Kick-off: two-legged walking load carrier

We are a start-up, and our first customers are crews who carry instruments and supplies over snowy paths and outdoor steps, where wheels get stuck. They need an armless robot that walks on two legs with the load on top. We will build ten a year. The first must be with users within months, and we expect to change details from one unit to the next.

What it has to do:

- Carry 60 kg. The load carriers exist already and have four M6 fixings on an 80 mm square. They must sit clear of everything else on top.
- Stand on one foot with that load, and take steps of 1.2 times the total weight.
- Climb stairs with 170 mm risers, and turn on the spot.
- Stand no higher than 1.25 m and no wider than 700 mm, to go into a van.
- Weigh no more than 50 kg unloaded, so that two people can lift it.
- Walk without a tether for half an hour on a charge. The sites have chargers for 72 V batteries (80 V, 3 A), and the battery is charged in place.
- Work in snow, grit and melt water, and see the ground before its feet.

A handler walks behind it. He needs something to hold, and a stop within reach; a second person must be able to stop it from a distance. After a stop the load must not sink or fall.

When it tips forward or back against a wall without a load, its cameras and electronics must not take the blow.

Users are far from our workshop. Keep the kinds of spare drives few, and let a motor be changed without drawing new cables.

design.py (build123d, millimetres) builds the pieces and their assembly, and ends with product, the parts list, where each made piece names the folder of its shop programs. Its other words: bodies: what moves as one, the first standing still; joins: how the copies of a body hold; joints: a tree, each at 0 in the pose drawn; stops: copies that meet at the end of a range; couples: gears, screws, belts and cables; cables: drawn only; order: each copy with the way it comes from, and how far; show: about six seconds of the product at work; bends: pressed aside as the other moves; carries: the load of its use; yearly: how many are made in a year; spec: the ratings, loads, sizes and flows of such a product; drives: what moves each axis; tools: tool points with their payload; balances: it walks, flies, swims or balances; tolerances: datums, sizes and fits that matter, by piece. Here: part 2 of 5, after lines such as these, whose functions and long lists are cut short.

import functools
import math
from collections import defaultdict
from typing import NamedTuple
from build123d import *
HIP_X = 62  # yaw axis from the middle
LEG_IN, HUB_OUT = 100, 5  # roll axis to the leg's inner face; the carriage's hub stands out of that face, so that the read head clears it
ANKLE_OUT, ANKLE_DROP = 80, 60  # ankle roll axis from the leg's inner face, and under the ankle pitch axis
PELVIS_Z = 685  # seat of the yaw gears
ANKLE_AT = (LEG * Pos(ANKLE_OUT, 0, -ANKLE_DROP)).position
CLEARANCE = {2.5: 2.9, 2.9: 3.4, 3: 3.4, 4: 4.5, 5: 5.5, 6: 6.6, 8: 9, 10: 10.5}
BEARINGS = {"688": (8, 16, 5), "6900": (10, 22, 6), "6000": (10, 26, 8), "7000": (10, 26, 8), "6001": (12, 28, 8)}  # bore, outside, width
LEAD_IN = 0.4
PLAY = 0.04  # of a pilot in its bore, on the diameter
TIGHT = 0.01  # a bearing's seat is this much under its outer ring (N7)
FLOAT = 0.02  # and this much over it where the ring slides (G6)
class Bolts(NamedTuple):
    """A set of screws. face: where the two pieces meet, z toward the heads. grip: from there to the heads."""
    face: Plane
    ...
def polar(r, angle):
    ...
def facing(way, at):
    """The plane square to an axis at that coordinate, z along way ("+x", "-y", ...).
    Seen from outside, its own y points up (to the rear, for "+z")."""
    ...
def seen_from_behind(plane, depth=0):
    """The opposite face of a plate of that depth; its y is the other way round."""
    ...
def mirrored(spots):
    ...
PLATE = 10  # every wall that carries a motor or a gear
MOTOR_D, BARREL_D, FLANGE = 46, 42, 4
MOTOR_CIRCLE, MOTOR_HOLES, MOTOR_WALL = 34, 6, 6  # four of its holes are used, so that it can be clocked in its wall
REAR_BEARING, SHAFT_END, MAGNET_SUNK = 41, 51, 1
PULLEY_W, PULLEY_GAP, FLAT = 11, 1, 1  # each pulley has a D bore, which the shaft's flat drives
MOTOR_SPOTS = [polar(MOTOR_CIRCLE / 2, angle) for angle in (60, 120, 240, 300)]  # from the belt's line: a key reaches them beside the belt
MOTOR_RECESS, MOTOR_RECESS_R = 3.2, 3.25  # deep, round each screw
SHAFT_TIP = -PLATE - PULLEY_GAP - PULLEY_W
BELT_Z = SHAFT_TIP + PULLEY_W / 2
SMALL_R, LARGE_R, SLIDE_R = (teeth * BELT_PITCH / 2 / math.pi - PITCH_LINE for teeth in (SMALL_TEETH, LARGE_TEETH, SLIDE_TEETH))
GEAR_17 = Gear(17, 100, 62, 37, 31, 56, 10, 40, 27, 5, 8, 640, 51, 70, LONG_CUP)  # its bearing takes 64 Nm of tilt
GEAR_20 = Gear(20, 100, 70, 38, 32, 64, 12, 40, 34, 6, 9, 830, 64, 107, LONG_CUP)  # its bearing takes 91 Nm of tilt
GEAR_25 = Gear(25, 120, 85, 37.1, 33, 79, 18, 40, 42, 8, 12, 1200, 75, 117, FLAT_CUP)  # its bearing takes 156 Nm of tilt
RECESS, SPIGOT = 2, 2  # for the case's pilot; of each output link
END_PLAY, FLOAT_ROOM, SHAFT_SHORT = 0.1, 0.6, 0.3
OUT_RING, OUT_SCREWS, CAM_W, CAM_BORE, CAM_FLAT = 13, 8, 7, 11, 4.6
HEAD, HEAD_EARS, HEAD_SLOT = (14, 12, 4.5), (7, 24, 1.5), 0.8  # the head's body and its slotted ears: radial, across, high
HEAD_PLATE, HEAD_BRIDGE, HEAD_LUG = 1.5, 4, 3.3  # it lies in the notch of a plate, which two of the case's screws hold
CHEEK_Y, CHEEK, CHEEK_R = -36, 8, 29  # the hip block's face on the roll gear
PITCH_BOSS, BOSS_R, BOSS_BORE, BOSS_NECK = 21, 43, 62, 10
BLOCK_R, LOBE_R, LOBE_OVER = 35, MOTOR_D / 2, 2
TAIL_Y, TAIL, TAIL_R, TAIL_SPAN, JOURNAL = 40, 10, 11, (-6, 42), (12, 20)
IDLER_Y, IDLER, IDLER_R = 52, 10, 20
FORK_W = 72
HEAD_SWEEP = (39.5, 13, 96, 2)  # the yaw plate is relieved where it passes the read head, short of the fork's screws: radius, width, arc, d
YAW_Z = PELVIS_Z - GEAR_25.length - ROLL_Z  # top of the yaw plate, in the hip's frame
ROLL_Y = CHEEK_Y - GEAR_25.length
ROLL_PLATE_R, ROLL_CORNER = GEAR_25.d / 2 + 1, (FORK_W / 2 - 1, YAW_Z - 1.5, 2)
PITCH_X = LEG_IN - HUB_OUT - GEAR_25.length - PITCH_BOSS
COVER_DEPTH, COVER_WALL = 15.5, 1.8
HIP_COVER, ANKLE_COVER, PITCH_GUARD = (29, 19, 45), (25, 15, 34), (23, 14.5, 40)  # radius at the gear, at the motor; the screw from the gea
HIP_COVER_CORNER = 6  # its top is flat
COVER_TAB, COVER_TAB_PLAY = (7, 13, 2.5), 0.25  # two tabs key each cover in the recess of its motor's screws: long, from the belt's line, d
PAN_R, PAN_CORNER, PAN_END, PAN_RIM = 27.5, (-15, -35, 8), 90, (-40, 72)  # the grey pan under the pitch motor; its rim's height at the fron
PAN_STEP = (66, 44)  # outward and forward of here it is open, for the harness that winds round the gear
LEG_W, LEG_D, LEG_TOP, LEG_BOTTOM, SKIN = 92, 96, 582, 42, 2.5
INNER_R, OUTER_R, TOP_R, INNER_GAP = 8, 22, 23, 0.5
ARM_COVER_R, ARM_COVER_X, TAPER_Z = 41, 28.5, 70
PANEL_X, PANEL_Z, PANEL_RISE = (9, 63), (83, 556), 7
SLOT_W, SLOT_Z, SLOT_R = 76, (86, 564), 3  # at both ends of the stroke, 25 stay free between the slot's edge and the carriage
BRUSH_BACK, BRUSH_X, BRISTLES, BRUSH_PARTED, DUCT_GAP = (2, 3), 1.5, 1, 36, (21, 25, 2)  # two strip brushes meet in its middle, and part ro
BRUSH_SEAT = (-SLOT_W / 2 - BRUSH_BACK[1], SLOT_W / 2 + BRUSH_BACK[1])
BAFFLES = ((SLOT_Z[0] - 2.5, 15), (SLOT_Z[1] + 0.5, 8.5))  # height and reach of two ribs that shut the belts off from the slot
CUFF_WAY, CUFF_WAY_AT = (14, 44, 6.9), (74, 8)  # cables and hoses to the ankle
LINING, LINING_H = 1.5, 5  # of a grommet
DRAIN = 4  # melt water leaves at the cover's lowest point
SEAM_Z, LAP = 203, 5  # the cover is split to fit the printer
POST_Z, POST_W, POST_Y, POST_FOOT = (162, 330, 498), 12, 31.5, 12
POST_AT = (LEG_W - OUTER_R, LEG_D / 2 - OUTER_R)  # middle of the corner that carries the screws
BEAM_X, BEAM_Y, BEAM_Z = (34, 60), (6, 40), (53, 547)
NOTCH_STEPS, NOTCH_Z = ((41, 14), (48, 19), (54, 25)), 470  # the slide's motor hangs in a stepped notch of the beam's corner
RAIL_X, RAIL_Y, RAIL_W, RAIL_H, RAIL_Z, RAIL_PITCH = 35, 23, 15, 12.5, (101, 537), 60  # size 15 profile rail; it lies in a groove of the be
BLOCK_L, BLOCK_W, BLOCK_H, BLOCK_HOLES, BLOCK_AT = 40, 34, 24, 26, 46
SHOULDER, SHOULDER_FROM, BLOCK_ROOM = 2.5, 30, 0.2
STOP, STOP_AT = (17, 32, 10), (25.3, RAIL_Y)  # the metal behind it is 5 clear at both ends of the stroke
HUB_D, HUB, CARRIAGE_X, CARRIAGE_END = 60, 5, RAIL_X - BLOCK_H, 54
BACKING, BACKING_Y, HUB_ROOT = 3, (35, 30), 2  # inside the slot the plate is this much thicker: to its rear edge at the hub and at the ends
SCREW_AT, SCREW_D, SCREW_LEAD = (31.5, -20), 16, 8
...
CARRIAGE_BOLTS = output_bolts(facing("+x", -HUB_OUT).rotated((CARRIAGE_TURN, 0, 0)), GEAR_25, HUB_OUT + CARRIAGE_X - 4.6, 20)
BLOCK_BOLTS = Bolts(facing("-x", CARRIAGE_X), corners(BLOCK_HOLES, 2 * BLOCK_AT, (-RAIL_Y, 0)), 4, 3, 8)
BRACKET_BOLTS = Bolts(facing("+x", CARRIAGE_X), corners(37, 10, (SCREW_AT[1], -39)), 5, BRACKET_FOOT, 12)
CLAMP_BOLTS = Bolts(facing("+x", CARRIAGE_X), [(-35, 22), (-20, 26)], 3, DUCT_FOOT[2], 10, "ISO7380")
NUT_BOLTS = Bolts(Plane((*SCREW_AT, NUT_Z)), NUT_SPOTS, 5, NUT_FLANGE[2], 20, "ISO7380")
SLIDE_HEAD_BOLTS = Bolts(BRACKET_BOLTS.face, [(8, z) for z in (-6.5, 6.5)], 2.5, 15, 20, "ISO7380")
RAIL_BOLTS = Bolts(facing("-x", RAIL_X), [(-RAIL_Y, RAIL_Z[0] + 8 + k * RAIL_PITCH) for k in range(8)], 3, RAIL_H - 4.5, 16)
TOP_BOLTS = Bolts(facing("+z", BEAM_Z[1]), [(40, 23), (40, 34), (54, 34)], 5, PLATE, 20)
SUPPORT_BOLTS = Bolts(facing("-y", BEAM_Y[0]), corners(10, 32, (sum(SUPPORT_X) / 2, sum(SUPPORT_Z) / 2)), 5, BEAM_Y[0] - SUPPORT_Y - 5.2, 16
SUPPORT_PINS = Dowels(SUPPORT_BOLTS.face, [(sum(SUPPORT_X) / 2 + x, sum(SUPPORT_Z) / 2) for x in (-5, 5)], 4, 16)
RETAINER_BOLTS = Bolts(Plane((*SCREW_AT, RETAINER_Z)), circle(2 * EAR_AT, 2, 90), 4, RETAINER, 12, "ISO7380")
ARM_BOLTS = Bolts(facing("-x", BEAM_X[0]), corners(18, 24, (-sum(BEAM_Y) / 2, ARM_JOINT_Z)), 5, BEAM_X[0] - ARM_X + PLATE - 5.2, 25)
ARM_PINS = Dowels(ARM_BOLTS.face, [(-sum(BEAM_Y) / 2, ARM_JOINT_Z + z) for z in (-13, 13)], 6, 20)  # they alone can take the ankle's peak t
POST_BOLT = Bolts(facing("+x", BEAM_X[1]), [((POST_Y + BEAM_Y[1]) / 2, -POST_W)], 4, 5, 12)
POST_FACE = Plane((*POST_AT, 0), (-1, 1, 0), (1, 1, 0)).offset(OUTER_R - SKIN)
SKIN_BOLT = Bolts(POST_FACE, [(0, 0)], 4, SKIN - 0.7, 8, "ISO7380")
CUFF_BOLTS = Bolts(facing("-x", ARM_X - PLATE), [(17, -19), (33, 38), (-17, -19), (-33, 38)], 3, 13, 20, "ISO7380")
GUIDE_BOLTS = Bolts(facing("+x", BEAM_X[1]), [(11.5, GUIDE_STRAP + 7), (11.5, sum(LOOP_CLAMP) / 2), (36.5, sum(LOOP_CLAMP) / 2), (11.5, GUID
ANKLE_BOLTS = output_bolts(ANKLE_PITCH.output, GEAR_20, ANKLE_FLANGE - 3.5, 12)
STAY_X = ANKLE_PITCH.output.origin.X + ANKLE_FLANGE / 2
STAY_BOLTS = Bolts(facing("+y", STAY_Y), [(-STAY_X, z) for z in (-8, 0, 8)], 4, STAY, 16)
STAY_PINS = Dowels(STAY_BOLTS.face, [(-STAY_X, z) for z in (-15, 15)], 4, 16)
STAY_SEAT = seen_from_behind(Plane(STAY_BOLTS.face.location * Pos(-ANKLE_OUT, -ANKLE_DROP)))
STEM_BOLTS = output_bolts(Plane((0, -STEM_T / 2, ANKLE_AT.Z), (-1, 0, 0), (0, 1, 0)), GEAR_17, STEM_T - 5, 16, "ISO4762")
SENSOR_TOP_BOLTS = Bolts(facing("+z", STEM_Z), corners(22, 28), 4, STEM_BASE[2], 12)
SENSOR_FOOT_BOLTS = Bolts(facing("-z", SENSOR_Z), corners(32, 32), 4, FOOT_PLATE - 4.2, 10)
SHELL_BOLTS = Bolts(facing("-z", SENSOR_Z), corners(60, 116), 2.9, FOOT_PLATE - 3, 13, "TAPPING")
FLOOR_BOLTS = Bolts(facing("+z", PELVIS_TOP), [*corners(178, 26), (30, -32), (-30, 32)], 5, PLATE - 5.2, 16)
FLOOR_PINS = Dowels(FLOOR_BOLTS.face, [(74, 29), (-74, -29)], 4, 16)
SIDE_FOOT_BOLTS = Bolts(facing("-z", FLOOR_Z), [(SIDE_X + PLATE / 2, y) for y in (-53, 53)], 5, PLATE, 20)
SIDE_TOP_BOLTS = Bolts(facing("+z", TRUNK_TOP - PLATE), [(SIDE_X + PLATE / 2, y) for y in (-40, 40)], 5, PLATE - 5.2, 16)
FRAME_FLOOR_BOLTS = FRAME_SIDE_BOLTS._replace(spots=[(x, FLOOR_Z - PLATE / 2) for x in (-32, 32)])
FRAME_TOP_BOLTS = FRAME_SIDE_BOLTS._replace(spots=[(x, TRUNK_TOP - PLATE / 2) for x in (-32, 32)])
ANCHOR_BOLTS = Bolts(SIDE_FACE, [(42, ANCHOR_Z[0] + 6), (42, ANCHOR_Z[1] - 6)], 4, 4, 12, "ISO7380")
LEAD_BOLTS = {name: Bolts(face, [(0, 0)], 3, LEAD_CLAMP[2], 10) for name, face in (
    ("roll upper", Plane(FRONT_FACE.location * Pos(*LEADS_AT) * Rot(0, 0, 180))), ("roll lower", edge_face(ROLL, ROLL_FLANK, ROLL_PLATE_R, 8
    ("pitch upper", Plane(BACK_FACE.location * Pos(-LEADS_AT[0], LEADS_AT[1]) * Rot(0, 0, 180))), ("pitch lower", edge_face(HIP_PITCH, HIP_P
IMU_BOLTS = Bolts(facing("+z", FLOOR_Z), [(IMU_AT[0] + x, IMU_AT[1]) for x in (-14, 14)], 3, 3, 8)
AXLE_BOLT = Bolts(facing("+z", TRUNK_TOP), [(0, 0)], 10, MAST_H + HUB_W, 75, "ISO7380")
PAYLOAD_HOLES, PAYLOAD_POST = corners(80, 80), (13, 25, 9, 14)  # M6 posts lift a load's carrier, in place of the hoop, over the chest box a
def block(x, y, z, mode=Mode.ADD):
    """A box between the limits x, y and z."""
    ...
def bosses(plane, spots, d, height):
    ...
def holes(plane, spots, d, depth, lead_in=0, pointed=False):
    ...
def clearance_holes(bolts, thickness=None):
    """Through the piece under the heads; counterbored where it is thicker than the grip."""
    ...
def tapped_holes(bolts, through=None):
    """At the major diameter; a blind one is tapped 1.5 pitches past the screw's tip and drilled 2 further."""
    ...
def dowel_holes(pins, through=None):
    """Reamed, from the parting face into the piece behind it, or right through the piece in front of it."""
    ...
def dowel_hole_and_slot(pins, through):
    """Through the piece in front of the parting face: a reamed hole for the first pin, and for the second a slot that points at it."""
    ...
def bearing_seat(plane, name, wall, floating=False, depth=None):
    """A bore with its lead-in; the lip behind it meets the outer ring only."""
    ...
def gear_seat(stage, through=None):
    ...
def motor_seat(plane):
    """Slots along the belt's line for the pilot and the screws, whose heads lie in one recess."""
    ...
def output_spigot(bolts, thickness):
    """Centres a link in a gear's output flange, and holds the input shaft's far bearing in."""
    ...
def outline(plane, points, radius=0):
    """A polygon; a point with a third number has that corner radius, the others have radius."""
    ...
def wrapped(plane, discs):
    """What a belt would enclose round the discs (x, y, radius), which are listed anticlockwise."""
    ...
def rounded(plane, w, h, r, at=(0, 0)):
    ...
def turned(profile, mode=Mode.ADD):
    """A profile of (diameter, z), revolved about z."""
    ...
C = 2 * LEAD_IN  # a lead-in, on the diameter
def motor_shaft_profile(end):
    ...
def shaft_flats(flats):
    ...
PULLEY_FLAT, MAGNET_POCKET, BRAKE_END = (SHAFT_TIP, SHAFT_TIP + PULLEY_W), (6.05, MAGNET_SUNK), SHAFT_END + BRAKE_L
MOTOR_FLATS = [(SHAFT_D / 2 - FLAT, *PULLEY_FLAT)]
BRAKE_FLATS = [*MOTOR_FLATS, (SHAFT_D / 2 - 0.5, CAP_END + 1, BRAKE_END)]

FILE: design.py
def motor_shaft(end, flats):
    with BuildPart() as part:
        turned([(0, SHAFT_TIP), *motor_shaft_profile(end), (0, end)])
        holes(Plane.XY.offset(end), [(0, 0)], *MAGNET_POCKET)
        shaft_flats(flats)
    return part.part


def make_motor_shaft():
    return motor_shaft(SHAFT_END, MOTOR_FLATS)


def make_brake_shaft():
    return motor_shaft(BRAKE_END, BRAKE_FLATS)


# ================================================================ input shafts of the gears
def end_bolt(stage):
    """Its head bears on the far bearing's inner ring."""
    return Bolts(Plane.XY.offset(stage.boss + stage.gear.far_bearing + BEARINGS["688"][2] - SHAFT_SHORT), [(0, 0)], 5, SHAFT_SHORT, 8, "ISO7380")


def input_shaft_profile(stage):
    cam, far, end = stage.boss + 0.5, stage.boss + stage.gear.far_bearing, end_bolt(stage).face.origin.Z
    return [(10 - C, SHAFT_TIP), (10, SHAFT_TIP + LEAD_IN), (10, -RECESS), (13, -RECESS), (13, cam), (CAM_BORE - PLAY, cam), (CAM_BORE - PLAY, cam + CAM_W),
            (10, cam + CAM_W + 1), (10, far), (8, far), (8, end - LEAD_IN), (8 - C, end)]


def input_shaft_flats(stage):
    """For the pulley's D bore, and to drive the wave generator."""
    return [(5 - FLAT, *PULLEY_FLAT), (CAM_FLAT, stage.boss + 0.5, stage.boss + stage.gear.far_bearing)]


def input_shaft(stage):
    profile = input_shaft_profile(stage)
    with BuildPart() as part:
        turned([(0, SHAFT_TIP), *profile, (0, profile[-1][1])])
        shaft_flats(input_shaft_flats(stage))
        tapped_holes(end_bolt(stage))
    return part.part


def make_input_shaft_17():
    return input_shaft(ANKLE_ROLL)


def make_input_shaft_20():
    return input_shaft(ANKLE_PITCH)


def make_input_shaft_25():
    return input_shaft(ROLL)


def make_long_input_shaft():
    return input_shaft(HIP_PITCH)


# ================================================================ plates of the read heads
def head_plate(gear):
    """In the head's frame."""
    x, y = polar(gear.case_circle / 2, 360 / gear.case_screws)
    x, back, half = x - gear.head_r, HEAD[0] + HEAD_BRIDGE - HEAD_LUG, HEAD_EARS[1] / 2 - HEAD_LUG
    with BuildPart() as part:
        with BuildSketch():
            add(wrapped(Plane.XY, [(x, -y, HEAD_LUG), (back, -half, HEAD_LUG), (back, half, HEAD_LUG), (x, y, HEAD_LUG)]))
            RectangleRounded(2 * HEAD[0] + HEAD_SLOT, HEAD[1] + 0.2, 0.5, mode=Mode.SUBTRACT)
            with Locations((-gear.head_r, 0)):
                Circle(gear.head_r + 0.4, mode=Mode.SUBTRACT)
        extrude(amount=HEAD_PLATE)
        holes(HEAD_BOLTS.face, [(x, -y), (x, y)], CLEARANCE[3], HEAD_PLATE)
        tapped_holes(HEAD_BOLTS, HEAD_PLATE)
    return part.part


def make_head_plate_17():
    return head_plate(GEAR_17)


def make_head_plate_20():
    return head_plate(GEAR_20)


def make_head_plate_25():
    return head_plate(GEAR_25)


# ================================================================ hip
def make_yaw_plate():
    """The top of the hip's fork."""
    with BuildPart() as part:
        block((-FORK_W / 2, FORK_W / 2), (ROLL_Y, IDLER_Y), (YAW_Z - PLATE, YAW_Z))
        output_spigot(YAW_BOLTS, PLATE)
        r, wide, arc, deep = HEAD_SWEEP
        x, y = polar(r, arc / 2)
        with BuildSketch(facing("+z", YAW_Z)):
            with Locations((x, 0)):
                Rectangle(FORK_W / 2, 2 * y + wide, align=(Align.MIN, Align.CENTER))
            Circle(r, mode=Mode.SUBTRACT)
            with BuildLine(mode=Mode.PRIVATE):
                track = CenterArc((0, 0), r, -arc / 2, arc)
            SlotArc(track, wide)
        extrude(amount=-deep, mode=Mode.SUBTRACT)
        extrude(rounded(facing("-z", YAW_Z - PLATE), 36, 24, 7, (0, 42)), -5, mode=Mode.SUBTRACT)
        for bolts, pins in ((ROLL_PLATE_BOLTS, ROLL_PLATE_PINS), (IDLER_BOLTS, IDLER_PINS)):
            tapped_holes(bolts)
            dowel_holes(pins)
    return part.part


def make_roll_plate():
    """The fork's driven side: it carries the roll gear and its motor."""
    with BuildPart() as part:
        extrude(wrapped(ROLL.plane, [(0, 0, ROLL_PLATE_R), ROLL_CORNER, (-ROLL_CORNER[0], *ROLL_CORNER[1:])]), -PLATE)
        tapped_holes(LEAD_BOLTS["roll lower"])
        gear_seat(ROLL, PLATE)
        motor_seat(motor_plane(ROLL))
        clearance_holes(ROLL_PLATE_BOLTS, PLATE)
        dowel_holes(ROLL_PLATE_PINS, PLATE)
        tapped_holes(cover_bolt(ROLL, HIP_COVER), PLATE)
    return part.part


def make_idler_plate():
    """The fork's other side, with the second roll bearing."""
    inner = facing("-y", IDLER_Y)
    with BuildPart() as part:
        extrude(wrapped(inner, [(0, 0, IDLER_R), (FORK_W / 2 - 2, YAW_Z - 2, 2), (2 - FORK_W / 2, YAW_Z - 2, 2)]), -IDLER)
        extrude(wrapped(inner, [(0, 44, 12), (14, 76, 7), (-14, 76, 7)]), -IDLER, mode=Mode.SUBTRACT)
        bearing_seat(inner, "6001", IDLER)
        clearance_holes(IDLER_BOLTS)
        dowel_hole_and_slot(IDLER_PINS, IDLER)
        tapped_holes(IDLER_CAP_BOLT, IDLER)
    return part.part


def make_idler_cap():
    face = IDLER_CAP_BOLT.face
    with BuildPart() as part:
        extrude(wrapped(face, [(0, 0, IDLER_R), (*IDLER_CAP_BOLT.spots[0], 9)]), 4)
        chamfer(part.faces().sort_by(Axis.Y)[-1].edges(), 2)
        bosses(seen_from_behind(face), [(0, 0)], BEARINGS["6001"][1] - 3.4, 1.2)  # centres it in the bearing's lip
        clearance_holes(IDLER_CAP_BOLT, 4)
    return part.part


def make_hip_block():
    """Rolls in the fork, and carries the pitch gear and its motor."""
    wall, reach = HIP_PITCH.plane, HIP_PITCH.centres + LOBE_OVER
    with BuildPart() as part:
        with BuildSketch(wall) as sketch:
            add(wrapped(Plane.XY, [(0, 0, BLOCK_R), *((CHEEK_Y + y, z * CHEEK_R, 0) for y, z in ((CHEEK, 1), (0, 1), (0, -1), (CHEEK, -1)))]))
            with Locations((0, BOSS_R)):
                Rectangle(TAIL_Y, 65, align=(Align.MIN, Align.MAX))
            with Locations(polar(reach / 2, HIP_PITCH.toward)):
                SlotCenterToCenter(reach, 2 * LOBE_R, rotation=HIP_PITCH.toward)
            with Locations((TAIL_Y, -TAIL_R - 2)):  # the tail's seat runs out in a notch
                RectangleRounded(20, 20, 4.5, align=Align.MIN, mode=Mode.SUBTRACT)
            for corner in ((4, -35), (0, BLOCK_R)):
                fillet(sketch.vertices().sort_by_distance((*corner, 0))[0], 4.5)
        extrude(amount=-PLATE)
        bosses(wall, [(0, 0)], 2 * BOSS_R, PITCH_BOSS)
        for y in ((-BOSS_R, CHEEK_Y), (TAIL_Y, BOSS_R)):  # room for the roll gear and the tail
            block((PITCH_X, PITCH_X + BOSS_NECK), y, (-BOSS_R, BOSS_R), Mode.SUBTRACT)
        extrude(wrapped(ROLL.output, [(0, 0, CHEEK_R), (-PITCH_X, CHEEK_R, 0), (-PITCH_X, -CHEEK_R, 0)]), CHEEK)
        holes(HIP_PITCH.seat, [(0, 0)], BOSS_BORE, PITCH_BOSS + RECESS)
        gear_seat(HIP_PITCH)
        output_spigot(ROLL_BOLTS, CHEEK)
        motor_seat(motor_plane(HIP_PITCH))
        for bolts in (TAIL_BOLTS, cover_bolt(HIP_PITCH, PITCH_GUARD), LEAD_BOLTS["pitch lower"]):
            tapped_holes(bolts)
        dowel_holes(TAIL_PINS)
    return part.part


def make_hip_tail():
    """Carries the journal of the second roll bearing; two pins put it in line with the gear."""
    with BuildPart() as part:
        edge = -PITCH_X - 1
        extrude(wrapped(TAIL_BOLTS.face, [(0, 0, TAIL_R), (edge + 10, TAIL_SPAN[1] - 2, 2), (edge + 2, TAIL_SPAN[1] - 2, 2), (edge + 2, TAIL_SPAN[0] + 2, 2)]), TAIL)
        holes(TAIL_BOLTS.face.offset(TAIL), [(0, 0)], JOURNAL[0], TAIL, LEAD_IN)
        clearance_holes(TAIL_BOLTS, TAIL)
        dowel_hole_and_slot(TAIL_PINS, TAIL)
    return part.part


def teardrop(stage, sizes, inset, corner=None):
    """Round both pulleys; with a corner radius, its end is flat."""
    low, top, _ = sizes
    if not corner:
        return wrapped(Plane.XY, [(0, 0, low - inset), (*stage.motor, top - inset)])
    ends = [Vector(stage.centres + top - corner, side * (top - corner)).rotate(Axis.Z, stage.toward) for side in (-1, 1)]
    return wrapped(Plane.XY, [(0, 0, low - inset), *((end.X, end.Y, corner - inset) for end in ends)])


def belt_cover(stage, sizes, outside, inside):
    """A shallow dish over a belt, on one screw. A tab on either side of the small pulley keeps it from turning."""
    bolt, face, motor = cover_bolt(stage, sizes), stage.plane.offset(-PLATE), motor_plane(stage).offset(-PLATE)
    long, start, deep = COVER_TAB
    with BuildSketch(motor) as cheeks:
        Rectangle(long, MOTOR_D - COVER_WALL)
        Rectangle(long, 2 * start, mode=Mode.SUBTRACT)
    with BuildSketch(motor) as tabs:
        Rectangle(long, 2 * (MOTOR_SPOTS[0][1] + MOTOR_RECESS_R - COVER_TAB_PLAY))
        Rectangle(long, 2 * start, mode=Mode.SUBTRACT)
    with BuildPart() as part:
        extrude(face * outside, COVER_DEPTH, -face.z_dir)
        fillet(part.faces().sort_by(Axis(face.origin, face.z_dir))[0].edges(), 3.5)
        extrude(face * inside - cheeks.sketch, COVER_DEPTH - COVER_WALL, -face.z_dir, mode=Mode.SUBTRACT)
        extrude(tabs.sketch, deep, face.z_dir)
        chamfer(part.edges().group_by(Axis(face.origin, face.z_dir))[-1], LEAD_IN)
        bosses(bolt.face, bolt.spots, 11, COVER_DEPTH - 1)
        clearance_holes(bolt, COVER_DEPTH)
    return part.part


def make_hip_belt_cover():
    return belt_cover(ROLL, HIP_COVER, *(teardrop(ROLL, HIP_COVER, inset, HIP_COVER_CORNER) for inset in (0, COVER_WALL)))


def make_ankle_belt_cover():
    return belt_cover(ANKLE_ROLL, ANKLE_COVER, *(teardrop(ANKLE_ROLL, ANKLE_COVER, inset) for inset in (0, COVER_WALL)))


def pan_outline(inset):
    """Round the belt, and round the underside of the pitch gear and its motor; its upper edge passes under the tail."""
    (low, top, _), (y, z, r) = PITCH_GUARD, PAN_CORNER
    edge = HIP_PITCH.toward + math.degrees(math.acos((low - top) / HIP_PITCH.centres))
    with BuildSketch() as sketch:
        add(wrapped(Plane.XY, [(0, 0, low - inset), (y, z, r - inset), (*HIP_PITCH.motor, PAN_R - inset)]))
        with Locations(polar(low - inset + 0.1, edge)):
            Rectangle(50, 300, rotation=edge, align=(Align.MIN, Align.CENTER), mode=Mode.SUBTRACT)
        with Locations(HIP_PITCH.motor):  # over the motor's screws
            Circle(LOBE_R - inset)
    return sketch.sketch


def make_pitch_belt_guard():
    """Shuts the belt in, and goes on as a pan under the motor."""
    outside, inside, face = pan_outline(0), pan_outline(COVER_WALL), HIP_PITCH.plane.offset(-PLATE)
    with BuildSketch(face) as pan:
        add(outside)
        add(inside, mode=Mode.SUBTRACT)
        add(outline(Plane.XY, [(-30, PAN_RIM[0]), (0, PAN_RIM[0]), (PAN_RIM[1], HIP_PITCH.motor[1]), (PAN_RIM[1], -100), (-30, -100)]), mode=Mode.INTERSECT)
    with BuildSketch() as room:
        add(inside)
        with Locations(polar(PITCH_GUARD[0] - COVER_WALL / 2, HIP_PITCH.toward - 90)):  # a rib along the hip block's edge keeps fingers from the belt
            Rectangle(3 * HIP_PITCH.centres, COVER_WALL, rotation=HIP_PITCH.toward, mode=Mode.SUBTRACT)
    with BuildPart() as part:
        add(belt_cover(HIP_PITCH, PITCH_GUARD, outside, room.sketch))
        extrude(pan.sketch, PAN_END - face.origin.X, face.z_dir)
        block((PAN_STEP[0], PAN_END), (-GEAR_25.d, PAN_STEP[1]), (-2 * GEAR_25.d, 0), Mode.SUBTRACT)
    return part.part


# ================================================================ carriage
def make_carriage():
    """Turns on the pitch gear and runs on the leg's rail; the harness passes its open corner."""
    half, end, land = BLOCK_W / 2, CARRIAGE_END, HUB_D / 2 + HUB_ROOT + 1
    y0, y1 = RAIL_Y - half - SHOULDER, RAIL_Y + half + SHOULDER
    with BuildPart() as part:
        with BuildSketch(facing("+x", HUB)) as plate:
            add(outline(Plane.XY, [(y1, -end, 0), (y1, end, 0), (y0, end, 0), (y0, land, 7), (BRACKET_Y[0], land, 12), (BRACKET_Y[0], -end)], 3))
        extrude(amount=CARRIAGE_X - HUB)
        with BuildSketch(facing("+x", HUB)):
            add(plate.sketch_local)
            add(outline(Plane.XY, [(BACKING_Y[1], -end), (BACKING_Y[0], 0, land), (BACKING_Y[1], end), (-land, end), (-land, -end)]), mode=Mode.INTERSECT)
        extrude(amount=-BACKING)
        for y in ((y0, RAIL_Y - half - BLOCK_ROOM), (RAIL_Y + half, y1)):
            for side in (-1, 1):
                block((CARRIAGE_X, CARRIAGE_X + SHOULDER), y, (side * SHOULDER_FROM, side * end))
        bosses(CARRIAGE_BOLTS.face, [(0, 0)], HUB_D, HUB_OUT + HUB)
        fillet(part.edges().sort_by_distance((HUB - BACKING, HUB_D / 2, 0))[0], HUB_ROOT)
        output_spigot(CARRIAGE_BOLTS, HUB_OUT + CARRIAGE_X)
        clearance_holes(BLOCK_BOLTS, CARRIAGE_X - HUB + BACKING)
        for bolts in (BRACKET_BOLTS, CLAMP_BOLTS):
            tapped_holes(bolts, CARRIAGE_X)
        tapped_holes(SLIDE_HEAD_BOLTS)
    return part.part


def onward(place, move):
    """The harness's place after a straight or a bend: x along the band's width, y across it, z along its lines."""
    if not isinstance(move, tuple):
        return place * Pos(0, 0, move)
    toward, r, angle = move
    return place * Rot(0, 0, toward) * Pos(r, 0, 0) * Rot(0, angle, 0) * Pos(-r, 0, 0) * Rot(0, 0, -toward)


def band_outline(place, over):
    with BuildSketch(Plane(place)) as sketch:
        offset(outline(Plane.XY, BAND), over)
    return sketch.sketch


def band_channel(place):
    """A wall round the harness, with a slit through which its lines are laid in."""
    with BuildSketch(Plane(place)) as sketch:
        offset(outline(Plane.XY, BAND), BAND_PLAY + BAND_WALL)
        offset(outline(Plane.XY, BAND), BAND_PLAY, kind=Kind.INTERSECTION, mode=Mode.SUBTRACT)
        with Locations((-2, -5)):
            Rectangle(BAND_SLIT, 10, mode=Mode.SUBTRACT)
    return sketch.sketch


SEAT_OUT, SEAT_RIM = INSERT_WALL + BAND_WALL, 1


def insert_seat(place, length):
    """Half a shell behind the band, with a recess for the insert. A cable tie goes round both."""
    with BuildSketch(Plane(place), mode=Mode.PRIVATE) as shell:
        offset(outline(Plane.XY, BAND), SEAT_OUT)
        offset(outline(Plane.XY, BAND), 2 * BAND_PLAY, mode=Mode.SUBTRACT)
        split(bisect_by=Plane.XZ.offset(-SEAT_RIM), keep=Keep.BOTTOM)
    extrude(shell.sketch, length / 2, both=True)
    extrude(band_outline(place, INSERT_WALL + 0.03), INSERT_L / 2, both=True, mode=Mode.SUBTRACT)


def tied_outline(plane, over):
    """Round an insert and its seat."""
    rubber, shell = [(*corner, INSERT_WALL - SQUEEZE) for corner in BAND[:3]], [(*corner, SEAT_OUT) for corner in BAND[3:]]
    rim = BAND[3][0] + SEAT_OUT
    return wrapped(plane, [(x, y, r + over) for x, y, r in (*rubber, (rim, SEAT_RIM, 0), *shell, (-rim, SEAT_RIM, 0))])


def make_harness_insert():
    """Scalloped for each of the nine lines."""
    (_, x0, top), (_, x1, _), (_, x2, low) = (HARNESS[line] for line in ("ankle pitch motor", "slide motor", "brake"))
    with BuildPart() as part:
        with BuildSketch():
            offset(outline(Plane.XY, BAND), INSERT_WALL)
            for d, *spot in HARNESS.values():
                with Locations(tuple(spot)):
                    Circle((d - SQUEEZE) / 2, mode=Mode.SUBTRACT)
            add(wrapped(Plane.XY, [(x, y, 0.8) for x, y in ((x0, low), (x2, low), (x1, top), (x0, top))]), mode=Mode.SUBTRACT)
            Rectangle(0.6, 10, align=(Align.CENTER, Align.MIN), mode=Mode.SUBTRACT)
        extrude(amount=INSERT_L / 2, both=True)
    return part.part


DUCT_START = Pos(LOOP_X, LOOP_Y - 2 * LOOP_R, DUCT_OUT)
DUCT_GRIP = functools.reduce(onward, (*DUCT_WAY[:2], INSERT_L / 2 + 0.5), DUCT_START)
DUCT_MOUTH = functools.reduce(onward, DUCT_WAY, DUCT_START)
LOOP_GRIP = Pos(LOOP_X, LOOP_Y, sum(LOOP_CLAMP) / 2) * Rot(180, 0, 0)


def make_harness_clamp():
    """The carriage's duct. It holds the harness, walls it off from the ball screw, and takes it through the brushes."""
    place, (y, z, thick), d = DUCT_START, DUCT_FOOT, LEAD_GROOVES["feedback"][0]
    with BuildPart() as part:
        block((CARRIAGE_X, CARRIAGE_X + thick), y, z)
        block((CARRIAGE_X, CARRIAGE_X + DUCT_POST[0]), DUCT_POST[1], (z[1] - 4, DUCT_GRIP.position.Z + BAND[0][0] - 1))
        block((CARRIAGE_X, CARRIAGE_X + d - LEAD_PINCH), (HEAD_LEAD - d / 2, HEAD_LEAD + d / 2), z, Mode.SUBTRACT)
        for move in DUCT_WAY:
            section = band_channel(place)
            if isinstance(move, tuple):
                centre = Plane(place * Rot(0, 0, move[0]) * Pos(move[1], 0, 0))
                revolve(section, Axis(centre.origin, centre.y_dir), move[2])
            else:
                extrude(section, move, Plane(place).z_dir)
            place = onward(place, move)
        insert_seat(DUCT_GRIP, INSERT_L + 3)
        clearance_holes(CLAMP_BOLTS)
    return part.part


ANCHOR = Pos(*ANCHOR_AT, ANCHOR_Z[0]) * Rot(0, 0, 90)
ANCHOR_GRIP = onward(ANCHOR, (ANCHOR_Z[1] - ANCHOR_Z[0]) / 2)


def make_harness_anchor():
    x, y = TRUNK_W / 2, ANCHOR_BOLTS.spots[0][0]
    with BuildPart() as part:
        block((x, x + ANCHOR_BOLTS.grip), (y - 6, ANCHOR_AT[1] - 4), ANCHOR_Z)
        extrude(tied_outline(Plane(ANCHOR_GRIP), 3), TIE[0] / 2 + 0.4, both=True, mode=Mode.SUBTRACT)  # the tie's way
        insert_seat(ANCHOR_GRIP, ANCHOR_Z[1] - ANCHOR_Z[0])
        clearance_holes(ANCHOR_BOLTS)
    return part.part


def make_lead_clamp():
    """Squeezes an axis's leads against the metal under it."""
    long, wide, high = LEAD_CLAMP
    with BuildPart() as part:
        extrude(rounded(Plane.XY, long, wide, 1), high)
        with BuildSketch(Plane.XZ):
            for d, x in LEAD_GROOVES.values():
                with Locations((x, 0)):
                    SlotOverall(2 * (d - LEAD_PINCH), d, rotation=90)
        extrude(amount=wide, both=True, mode=Mode.SUBTRACT)
        holes(Plane.XY.offset(high), [(0, 0)], CLEARANCE[3], high)
    return part.part


def make_nut_bracket():
    top, x = facing("+z", NUT_Z), SCREW_AT[0] + NUT_D / 2 + 5.5
    with BuildPart() as part:
        extrude(outline(top, [(CARRIAGE_X, BRACKET_Y[0], 0), (x, BRACKET_Y[0]), (x, BRACKET_Y[1]), (CARRIAGE_X, BRACKET_Y[1], 0)], 6), -LUG)
        block((CARRIAGE_X, CARRIAGE_X + BRACKET_FOOT), BRACKET_Y, (BRACKET_END, NUT_Z - LUG))
        w, h = BRACKET_NOTCH  # straddles the screw's support at the end of the stroke
        block((CARRIAGE_X, CARRIAGE_X + BRACKET_FOOT), (SCREW_AT[1] - w / 2, SCREW_AT[1] + w / 2), (BRACKET_END, BRACKET_END + h), Mode.SUBTRACT)
        holes(top, [SCREW_AT], NUT_D, LUG, LEAD_IN)
        tapped_holes(NUT_BOLTS)
        clearance_holes(BRACKET_BOLTS)
    return part.part

# ================================================================ leg
def make_leg_beam():
    r = (RAIL_W + PLAY) / 2
    with BuildPart() as part:
        block(BEAM_X, BEAM_Y, BEAM_Z)
        extrude(wrapped(facing("+x", BEAM_X[0]), [(RAIL_Y, RAIL_Z[0], r), (RAIL_Y, BEAM_Z[1], r)]), RAIL_X - BEAM_X[0], mode=Mode.SUBTRACT)  # the rail's groove
        for x, y in NOTCH_STEPS:
            extrude(rounded(facing("+x", BEAM_X[1]), 2 * (y - BEAM_Y[0]) + 20, 2 * (BEAM_Z[1] - NOTCH_Z), 7, (BEAM_Y[0] - 10, BEAM_Z[1])), x - BEAM_X[1], mode=Mode.SUBTRACT)
        for bolts in (RAIL_BOLTS, TOP_BOLTS, SUPPORT_BOLTS, ARM_BOLTS, GUIDE_BOLTS, POST_BOLT._replace(spots=[(y, z + at) for y, z in POST_BOLT.spots for at in POST_Z])):
            tapped_holes(bolts)
        for pins in (ARM_PINS, SUPPORT_PINS):
            dowel_holes(pins)
    return part.part


def make_leg_top_plate():
    """Fills the sleeve: it backs it against knocks, and keeps fingers from the slide's belt."""
    corner = OUTER_R - SKIN - 1.5
    x, y = BAFFLES[1][1] + 6, POST_AT[1] + corner - 4
    with BuildPart() as part:
        extrude(wrapped(facing("+z", BEAM_Z[1]), [(x, -y, 4), (POST_AT[0], -POST_AT[1], corner), (*POST_AT, corner), (x, y, 4)]), PLATE)
        holes(SLIDE.plane, [(0, 0)], BEARINGS["6000"][1] + FLOAT, PLATE, LEAD_IN)  # the screw's top bearing slides here
        motor_seat(motor_plane(SLIDE))
        clearance_holes(TOP_BOLTS)
    return part.part


def pair_discs():
    """Round the fixed bearings and the retainer's two screws."""
    x, y = SCREW_AT
    return (x, y + EAR_AT, EAR_R), (x, y, PAIR_R), (x, y - EAR_AT, EAR_R)


def make_screw_support():
    """Holds the ball screw's fixed end, and takes its thrust into the beam."""
    rear, ring, front = pair_discs()
    with BuildPart() as part:
        block(SUPPORT_X, (SUPPORT_Y, BEAM_Y[0]), SUPPORT_Z)
        extrude(wrapped(facing("+z", RETAINER_Z), [rear, ring, front, ring, (SUPPORT_X[1], SUPPORT_Y, 0), (SUPPORT_X[1], BEAM_Y[0], 0), (SUPPORT_X[0], BEAM_Y[0], 0)]), PAIR_Z[0] - PAIR_LIP - RETAINER_Z)
        holes(RETAINER_BOLTS.face, [(0, 0)], BEARINGS["7000"][1] - TIGHT, RETAINER_Z - PAIR_Z[0], LEAD_IN)
        holes(RETAINER_BOLTS.face, [(0, 0)], BEARINGS["7000"][1] - 4, RETAINER_Z - PAIR_Z[0] + PAIR_LIP)
        tapped_holes(RETAINER_BOLTS)
        clearance_holes(SUPPORT_BOLTS, BEAM_Y[0] - SUPPORT_Y)
        dowel_holes(SUPPORT_PINS._replace(face=facing("+y", BEAM_Y[0]), spots=mirrored(SUPPORT_PINS.spots)))
    return part.part


def make_bearing_retainer():
    """Holds the pair's outer rings down on their lip."""
    rear, ring, front = pair_discs()
    with BuildPart() as part:
        extrude(wrapped(facing("+z", RETAINER_Z), [rear, ring, front, ring]), RETAINER)
        holes(RETAINER_BOLTS.face.offset(RETAINER), [(0, 0)], BEARINGS["7000"][1] - 4, RETAINER)
        clearance_holes(RETAINER_BOLTS)
    return part.part


def make_ankle_arm():
    """The leg's lower end: it carries the ankle pitch gear and its motor, and the slide's lower stop."""
    wall, top, lobe = ANKLE_PITCH.plane, RAIL_Z[0] - STOP[2], ARM_TOP - ANKLE_PITCH.motor[1]
    with BuildPart() as part:
        with BuildSketch(wall) as sketch:
            with Locations(ANKLE_PITCH.motor):
                Circle(lobe)
            add(outline(Plane.XY, [(-20, BEAM_Z[0] + 3), (BEAM_Y[1], BEAM_Z[0] + 3), (BEAM_Y[1], top, 3), (-20, top)]))
            fillet(sketch.vertices().sort_by_distance((0, top, 0))[0], 7)
            add(wrapped(Plane.XY, [(0, 0, ARM_R), (BEAM_Y[1] - 3, BEAM_Z[0] + 3, 3), (*ANKLE_PITCH.motor, lobe)]))
        extrude(amount=-PLATE)
        extrude(rounded(wall, BEAM_Y[1] - BEAM_Y[0], top - BEAM_Z[0], 3, (sum(BEAM_Y) / 2, (top + BEAM_Z[0]) / 2)), BEAM_X[0] - ARM_X)
        gear_seat(ANKLE_PITCH, PLATE)
        motor_seat(motor_plane(ANKLE_PITCH))
        clearance_holes(ARM_BOLTS, BEAM_X[0] - ARM_X + PLATE)
        dowel_holes(ARM_PINS, BEAM_X[0] - ARM_X + PLATE)
        tapped_holes(CUFF_BOLTS, PLATE)
    return part.part


def make_cover_post():
    """Stands on the beam and fills the cover's corner under a screw."""
    x = BEAM_X[1]
    with BuildPart() as part:
        with BuildSketch(facing("+z", -POST_W / 2)):
            with Locations(POST_AT):
                Circle(OUTER_R - SKIN)
            with Locations((x, POST_Y)):
                Rectangle(LEG_W, LEG_D, align=(Align.MIN, Align.MIN), mode=Mode.INTERSECT)
        extrude(amount=POST_W)
        block((x, x + POST_BOLT.grip), (POST_Y, BEAM_Y[1]), (-POST_W / 2 - POST_FOOT, -POST_W / 2))
        clearance_holes(POST_BOLT)
        tapped_holes(SKIN_BOLT)
    return part.part


def make_harness_guide():
    """Stands between the ball screw and the loop, carries the ankle's lines down, and clamps the loop's fixed end."""
    x, (y0, y1), t = BEAM_X[1], GUIDE_Y, GUIDE_WALL
    with BuildPart() as part:
        extrude(outline(facing("+z", GUIDE_Z[0]), [(GUIDE_X, BEAM_Y[0] - 0.2), (GUIDE_X, y0, 2), (x + t, y0, 2), (x + t, y1), (x, y1), (x, y0 + t), (GUIDE_X + t, y0 + t), (GUIDE_X + t, BEAM_Y[0] - 0.2)]),
                GUIDE_Z[1] - GUIDE_Z[0])
        block((x, x + t), (y0 + 2, BEAM_Y[0]), GUIDE_WINDOW, Mode.SUBTRACT)
        block((x, x + t), (BEAM_Y[0], y1), (GUIDE_STRAP, GUIDE_Z[0]))
        for out, length, mode in ((SEAT_OUT, LOOP_CLAMP[1] - LOOP_CLAMP[0], Mode.ADD), (3 * BAND_PLAY, LOOP_CLAMP[1] - LOOP_CLAMP[0], Mode.SUBTRACT), (INSERT_WALL, INSERT_L, Mode.SUBTRACT)):
            with BuildSketch(Plane(LOOP_GRIP)):  # a saddle, which two screws draw onto the insert
                offset(outline(Plane.XY, [(a - SQUEEZE if a > 0 else 2 * a, b) for a, b in BAND]), out)
                split(bisect_by=Plane.YZ.offset(x - LOOP_X))
            extrude(amount=length / 2, both=True, mode=mode)
        bosses(GUIDE_BOLTS.face, GUIDE_BOLTS.spots, 8, GUIDE_BOLTS.grip)
        clearance_holes(GUIDE_BOLTS)
        with BuildSketch(GUIDE_BOLTS.face), Locations(GUIDE_BOLTS.spots[0], GUIDE_BOLTS.spots[-1]):
            SlotCenterToCenter(GUIDE_SLOT, CLEARANCE[GUIDE_BOLTS.m], rotation=90)
        extrude(amount=GUIDE_BOLTS.grip, mode=Mode.SUBTRACT)
    return part.part


def make_slide_stop():
    with BuildPart() as part:
        extrude(rounded(Plane.XY, *STOP[:2], 3), STOP[2])
    return part.part


@functools.cache
def leg_skin(inset):
    """The leg cover's outer body, or the room that far inside it."""
    half, top, r = LEG_D / 2 - inset, LEG_TOP - inset, TOP_R - inset
    with BuildPart() as part:
        extrude(wrapped(facing("+x", INNER_GAP + inset), [(0, 0, ARM_COVER_R - inset), (half - 40, TAPER_Z, 40), (half - r, top - r, r), (r - half, top - r, r), (40 - half, TAPER_Z, 40)]),
                LEG_W - INNER_GAP - 2 * inset)
        fillet(part.faces().sort_by(Axis.X)[-1].edges(), OUTER_R - inset)
        fillet(part.faces().sort_by(Axis.X)[0].edges(), INNER_R - inset)
        x, z = ARM_COVER_X - inset, LEG_BOTTOM + inset
        extrude(outline(facing("-y", LEG_D), [(x, -60), (LEG_W + 5, -60), (LEG_W + 5, z + 22), (LEG_W - inset - 10, z, 12), (x, z, 12 + inset)]), 2 * LEG_D, mode=Mode.SUBTRACT)  # the ankle's room
        w, h, at = PANEL_X[1] - PANEL_X[0] - 2 * inset, PANEL_Z[1] - PANEL_Z[0] - 2 * inset, (sum(PANEL_X) / 2, sum(PANEL_Z) / 2)
        for side in (-1, 1):  # the raised panels
            loft([rounded(facing("-y", side * (half + rise)), w - 2 * less, h - 2 * less, 18 - inset - less, at) for rise, less in ((-1, 0), (PANEL_RISE, 6))], ruled=True)
    return part.part


@functools.cache
def leg_shell():
    with BuildPart() as part:
        add(leg_skin(0))
        add(leg_skin(SKIN), mode=Mode.SUBTRACT)
        extrude(rounded(facing("+x", 0), SLOT_W, SLOT_Z[1] - SLOT_Z[0], SLOT_R, (0, sum(SLOT_Z) / 2)), 2 * SKIN, mode=Mode.SUBTRACT)  # the carriage's track
        for z, reach in BAFFLES:
            block((INNER_GAP + SKIN - 0.5, reach), (INNER_R - LEG_D / 2 - 2, LEG_D / 2 - INNER_R + 2), (z, z + 2))
        z, reach = BAFFLES[1]
        block((reach - 2, reach), (INNER_R - LEG_D / 2 - 2, LEG_D / 2 - INNER_R + 2), (BEAM_Z[1] + PLATE / 2, z))
        block((0, BRUSH_X), BRUSH_SEAT, SLOT_Z, Mode.SUBTRACT)
        for z in POST_Z:
            face = Plane(POST_FACE.origin + (0, 0, z), POST_FACE.x_dir, POST_FACE.z_dir)
            holes(face.offset(SKIN), [(0, 0)], CLEARANCE[4], SKIN + 1)
            holes(face.offset(SKIN), [(0, 0)], 9, SKIN - SKIN_BOLT.grip)
    return part.part


def within(y, z):
    with Locations((LEG_W / 2, sum(y) / 2, sum(z) / 2)):
        Box(2 * LEG_W, y[1] - y[0], z[1] - z[0], mode=Mode.INTERSECT)


@functools.cache
def lap(inset):
    """The cover's inside over the height of the seam's lap."""
    with BuildPart() as part:
        add(leg_skin(inset))
        within((-LEG_D, LEG_D), (SEAM_Z, SEAM_Z + LAP))
    return part.part


def make_leg_sleeve():
    """Slides down over the leg."""
    with BuildPart() as part:
        add(leg_shell())
        within((-LEG_D, LEG_D), (SEAM_Z, LEG_TOP + 1))
        add(lap(SKIN / 2 - 0.1), mode=Mode.SUBTRACT)
        block((0, SKIN), BRUSH_SEAT, (SEAM_Z, SEAM_Z + LAP), Mode.SUBTRACT)  # along the lap, the brushes' seat is open to the cuffs' lip
    return part.part


def lined(plane, way, at):
    """The opening for a cable way's grommet."""
    w, h, r = way
    return rounded(plane, w + 2 * LINING, h + 2 * LINING, r + LINING, at)


def grommet(way):
    with BuildPart() as part:
        extrude(lined(Plane.XY, way, (0, 0)), LINING_H)
        extrude(rounded(Plane.XY, *way), LINING_H, mode=Mode.SUBTRACT)
    return part.part


def make_cuff_grommet():
    return grommet(CUFF_WAY)


def make_frame_grommet():
    return grommet(CABLE_WINDOW)


def leg_cuff(side):
    """Half of the lower cover; it closes round the ankle's belt, and its lip goes under the sleeve."""
    bolts = CUFF_BOLTS._replace(spots=[spot for spot in CUFF_BOLTS.spots if spot[0] * side < 0])
    with BuildPart() as outside:
        block((0, LEG_W), (-LEG_D, LEG_D), (SEAM_Z, SEAM_Z + LAP))
        add(lap(SKIN / 2 + 0.1), mode=Mode.SUBTRACT)
    with BuildPart() as part:
        add(leg_shell())
        within(sorted((0.1 * side, LEG_D * side)), (-LEG_D, SEAM_Z + LAP - 0.2))
        add(outside.part, mode=Mode.SUBTRACT)
        x, y, wall = BRUSH_X - BRUSH_BACK[0] - 0.3, SLOT_W / 2 + BRUSH_BACK[1] + 0.3, SKIN / 2
        lip = [(x, SLOT_W / 2), (x, y), (SKIN, y), (SKIN, y + wall), (x - wall, y + wall, 1), (x - wall, SLOT_W / 2)]  # the brush's end slides in behind it
        extrude(outline(facing("+z", SLOT_Z[0]), [(a, side * b, *r) for a, b, *r in lip]), SEAM_Z - SLOT_Z[0])
        holes(facing("+x", LEG_W), [(0, 0)], GEAR_20.d + 3, LEG_W - ARM_X + 1)  # the gear comes through
        holes(facing("-z", -ARM_COVER_R), [(ARM_X - PLATE - DRAIN, 0)], DRAIN, 2 * SKIN)
        extrude(lined(facing("+z", LEG_BOTTOM + 6), CUFF_WAY, CUFF_WAY_AT), -8, mode=Mode.SUBTRACT)
        bosses(bolts.face, bolts.spots, 8.5, ARM_X - PLATE - INNER_GAP - 1)
        clearance_holes(bolts, ARM_X - PLATE)
    return part.part


def make_front_cuff():
    return leg_cuff(-1)


def make_rear_cuff():
    return leg_cuff(1)


# ================================================================ ankle and foot
def make_ankle_block():
    """Turns on the ankle pitch gear, and carries the roll gear and its motor."""
    wall, x = ANKLE_ROLL.plane, ANKLE_PITCH.output.origin.X
    y, top, seat = wall.origin.Y, ANKLE_DROP + ANKLE_TOP, (0, 0, GEAR_17.d / 2 + 1)
    with BuildPart() as part:
        with BuildSketch(wall) as sketch:
            add(wrapped(Plane.XY, [seat, (ANKLE_OUT - x, top, 0), (ANKLE_ROLL.motor[0], top, 0)]))
            add(wrapped(Plane.XY, [seat, (*ANKLE_ROLL.motor, MOTOR_D / 2)]))
            fillet(sketch.vertices().sort_by_distance((0, top, 0))[0], 8.5)
        extrude(amount=-PLATE)
        with BuildSketch(wall), Locations((ANKLE_OUT - x, ANKLE_DROP - GEAR_20.d / 2)):
            RectangleRounded(ANKLE_DROP, 2 * ANKLE_DROP, 10, align=(Align.MIN, Align.MIN))
        extrude(amount=-PLATE, mode=Mode.SUBTRACT)
        root = [(y, ANKLE_TOP, 0), (y, -ANKLE_UNDER, 0), (y + ANKLE_FLANGE, -ANKLE_UNDER, 0)]
        extrude(wrapped(ANKLE_PITCH.output, [(0, 0, ANKLE_FLANGE_R), *root, (STAY_Y, -STAY_H / 2, 0), (STAY_Y, STAY_H / 2, 0)]), ANKLE_FLANGE)
        output_spigot(ANKLE_BOLTS, ANKLE_FLANGE)
        gear_seat(ANKLE_ROLL, PLATE)
        motor_seat(motor_plane(ANKLE_ROLL))
        tapped_holes(cover_bolt(ANKLE_ROLL, ANKLE_COVER), PLATE)
        tapped_holes(STAY_BOLTS)
        dowel_holes(STAY_PINS)
    return part.part


def make_ankle_stay():
    """Holds the second roll bearing, so that a load on toe or heel doesn't hang on the gear's bearing alone."""
    r = ANKLE_FLANGE / 2
    with BuildPart() as part:
        with BuildSketch(STAY_BOLTS.face):
            add(wrapped(Plane.XY, [(-ANKLE_OUT, -ANKLE_DROP, STAY_R), (-STAY_X, STAY_H / 2 - r, r)]))
        extrude(amount=STAY)
        bearing_seat(STAY_SEAT, "6001", STAY, depth=STAY - STAY_LIP)
        clearance_holes(STAY_BOLTS)
        dowel_holes(STAY_PINS, STAY)
    return part.part


STAY_PIN_END, STAY_PIN_SHANK, STAY_JOURNAL = STAY_Y + STAY - STAY_LIP - STEM_BASE[1] / 2, STAY_PIN[0] + STAY_PIN_TIGHT, BEARINGS["6001"][0] - FLOAT
STAY_PIN_TIP = STAY_PIN_END - STAY_PIN[1]
STAY_PIN_PROFILE = [(STAY_PIN_SHANK - C, STAY_PIN_TIP), (STAY_PIN_SHANK, STAY_PIN_TIP + LEAD_IN), (STAY_PIN_SHANK, 0), (STAY_PIN_COLLAR[0], 0),
                    STAY_PIN_COLLAR, (STAY_JOURNAL, STAY_PIN_COLLAR[1]), (STAY_JOURNAL, STAY_PIN_END - LEAD_IN), (STAY_JOURNAL - C, STAY_PIN_END)]


def make_stay_pin():
    """z = 0 is the stem's boss. The ground's load stands still on this journal, so the bearing's inner ring is a sliding fit on it."""
    with BuildPart() as part:
        turned([(0, STAY_PIN_TIP), *STAY_PIN_PROFILE, (0, STAY_PIN_END)])
    return part.part


def make_foot_stem():
    w, l, t = STEM_BASE
    with BuildPart() as part:
        with BuildSketch(STEM_BOLTS.face) as sketch:
            Circle(STEM_R)
            Rectangle(STEM_W, ANKLE_AT.Z - STEM_Z, align=(Align.CENTER, Align.MAX))
            fillet(sketch.vertices().group_by(Axis.Y)[1], 12)
            with Locations((0, STEM_Z - ANKLE_AT.Z)):
                Rectangle(w, t, align=(Align.CENTER, Align.MIN))
            fillet([v for v in sketch.vertices().group_by(Axis.Y)[1] if abs(v.X) < w / 2 - 1], 4.5)
        extrude(amount=STEM_T)
        block((-w / 2, w / 2), (-l / 2, l / 2), (STEM_Z, STEM_Z + t))
        output_spigot(STEM_BOLTS, STEM_T)
        bosses(STEM_BOLTS.face.offset(STEM_T), [(0, 0)], STEM_BOSS, (l - STEM_T) / 2)
        holes(STEM_BOLTS.face.offset((l + STEM_T) / 2), [(0, 0)], STAY_PIN[0], l, LEAD_IN)
        clearance_holes(SENSOR_TOP_BOLTS)
    return part.part


def make_foot_plate():
    less = 2 * SHELL_WALL + 2
    with BuildPart() as part:
        extrude(rounded(facing("+z", SOLE), FOOT_W - less, FOOT_L - less, FOOT_R - 2), FOOT_PLATE)
        for y in (-48, 48):
            extrude(rounded(facing("+z", SENSOR_Z), 40, 28, 7, (0, y)), -4, mode=Mode.SUBTRACT)
        clearance_holes(SENSOR_FOOT_BOLTS, FOOT_PLATE)
        clearance_holes(SHELL_BOLTS, FOOT_PLATE)
    return part.part


def make_sole():
    with BuildPart() as part:
        extrude(rounded(Plane.XY, FOOT_W, FOOT_L, FOOT_R), SOLE)
    return part.part


def make_foot_shell():
    """Half of the foot's housing; two close round the stem."""
    spots = [spot for spot in SHELL_BOLTS.spots if spot[1] > 0]
    sunk = (0, SHELL_WALL / 2, SHELL_WALL, SHELL_WALL, SHELL_WALL * 0.75, 0)
    with BuildPart() as part:
        loft([rounded(facing("+z", z), w, l, r) for w, l, z, r in SHELL_ROWS], ruled=True)
        loft([rounded(facing("+z", z - down), w - 2 * SHELL_WALL, l - 2 * SHELL_WALL, r - SHELL_WALL) for (w, l, z, r), down in zip(SHELL_ROWS, sunk)], ruled=True, mode=Mode.SUBTRACT)
        block((-FOOT_W, FOOT_W), (-FOOT_L, 0.1), (0, ANKLE_AT.Z), Mode.SUBTRACT)
        bosses(facing("+z", SENSOR_Z), spots, 8, SHELL_ROWS[2][2] - SENSOR_Z - 0.5)
        holes(facing("-z", SENSOR_Z), [(x, -y) for x, y in spots], 2.3, 11)
        holes(facing("+z", SHELL_ROWS[3][2]), [(0, 42)], 6, 12)  # the force sensor's lead
    return part.part


# ================================================================ trunk
def each_side(plane):
    return [plane, Plane(Rot(0, 0, 180) * plane.location)]


def make_pelvis():
    with BuildPart() as part:
        extrude(rounded(facing("+z", PELVIS_BOTTOM), PELVIS_L, PELVIS_W, PELVIS_R), PELVIS_TOP - PELVIS_BOTTOM)
        extrude(rounded(facing("+z", PELVIS_BOTTOM), PELVIS_L - 2 * PELVIS_WALL, PELVIS_W - 2 * PELVIS_WALL, PELVIS_R - PELVIS_WALL), PELVIS_Z - PELVIS_BOTTOM, mode=Mode.SUBTRACT)
        for plane, motor in zip(each_side(YAW.plane), each_side(motor_plane(YAW))):
            gear_seat(YAW._replace(plane=plane))
            extrude(wrapped(plane.offset(-PLATE), [(0, 0, LARGE_R + 3.5), (*YAW.motor, MOTOR_CIRCLE / 2 + 5)]), PELVIS_Z + PLATE - PELVIS_TOP, mode=Mode.SUBTRACT)  # the belt's room
            holes(motor, MOTOR_SPOTS, 7, FLOOR_Z - PELVIS_Z)  # the motor's screws are set from below
            holes(motor, [(0, 0)], 11, FLOOR_Z - PELVIS_Z)  # and its belt is seen and guided onto the pulley
        for face in each_side(facing("-y", -PELVIS_W / 2)):
            holes(face, [(HIP_X, PELVIS_Z - BELT_Z)], 5.5, PELVIS_W / 2 - LARGE_R)  # reaches the pulley's set screw
            for x in (-27, 27):
                extrude(rounded(face, 48, 30, 4, (x, PELVIS_BOTTOM + 20)), -1.5, mode=Mode.SUBTRACT)
        tapped_holes(FLOOR_BOLTS)
        dowel_holes(FLOOR_PINS)
    return part.part


def make_floor_plate():
    with BuildPart() as part:
        with BuildSketch(FLOOR_BOLTS.face) as sketch:
            RectangleRounded(PELVIS_L, PELVIS_W, PELVIS_R)
            Rectangle(TRUNK_W, TRUNK_D)
            fillet([v for v in sketch.vertices() if abs(abs(v.X) - TRUNK_W / 2) + abs(abs(v.Y) - PELVIS_W / 2) < 0.1], 5.5)
        extrude(amount=PLATE)
        for plane in each_side(motor_plane(YAW)):
            motor_seat(plane)
        for face in each_side(SIDE_FOOT_BOLTS.face):
            clearance_holes(SIDE_FOOT_BOLTS._replace(face=face))
        for face in each_side(FRAME_FLOOR_BOLTS.face):
            tapped_holes(FRAME_FLOOR_BOLTS._replace(face=face))
        clearance_holes(FLOOR_BOLTS, PLATE)
        dowel_hole_and_slot(FLOOR_PINS, PLATE)
        tapped_holes(IMU_BOLTS, PLATE)
    return part.part


def make_payload_plate():
    """Closed, so that no snow falls into the trunk."""
    top = facing("+z", TRUNK_TOP)
    with BuildPart() as part:
        block((-TRUNK_W / 2, TRUNK_W / 2), (-TRUNK_D / 2, TRUNK_D / 2), (TRUNK_TOP - PLATE, TRUNK_TOP))

        for face in each_side(SIDE_TOP_BOLTS.face):
            clearance_holes(SIDE_TOP_BOLTS._replace(face=face), PLATE)
        for face in each_side(FRAME_TOP_BOLTS.face):
            tapped_holes(FRAME_TOP_BOLTS._replace(face=face))
        tapped_holes(AXLE_BOLT, PLATE)
        holes(top, PAYLOAD_HOLES, 6, PLATE)
    return part.part


def tube_path(x):
    with BuildLine(facing("+x", x)) as path:
        Line((-TUBE_R, TUBE_Z[0]), (-TUBE_R, TUBE_Z[1]))
        ThreePointArc((-TUBE_R, TUBE_Z[1]), (0, TUBE_Z[1] + TUBE_R), (TUBE_R, TUBE_Z[1]))
        Line((TUBE_R, TUBE_Z[1]), (TUBE_R, TUBE_Z[0]))
    return path.line


TUBE_X = SIDE_X + SHELF_GROOVE + TUBE_D / 2  # it passes behind the lower shelf
TUBE_START = Plane((TUBE_X, -TUBE_R, TUBE_Z[0]))
GROOVE_W = TUBE_D + 0.06
SHELF_LEVELS = (BATTERY_Z - SHELF, BATTERY_Z + BATTERY[2] + FOAM_GAP)


def make_cooling_tube():
    with BuildPart() as part:
        with BuildSketch(TUBE_START) as sketch:
            Circle(TUBE_D / 2)
            Circle(TUBE_D / 2 - TUBE_WALL, mode=Mode.SUBTRACT)
        sweep(sketch.sketch, tube_path(TUBE_X))
    return part.part
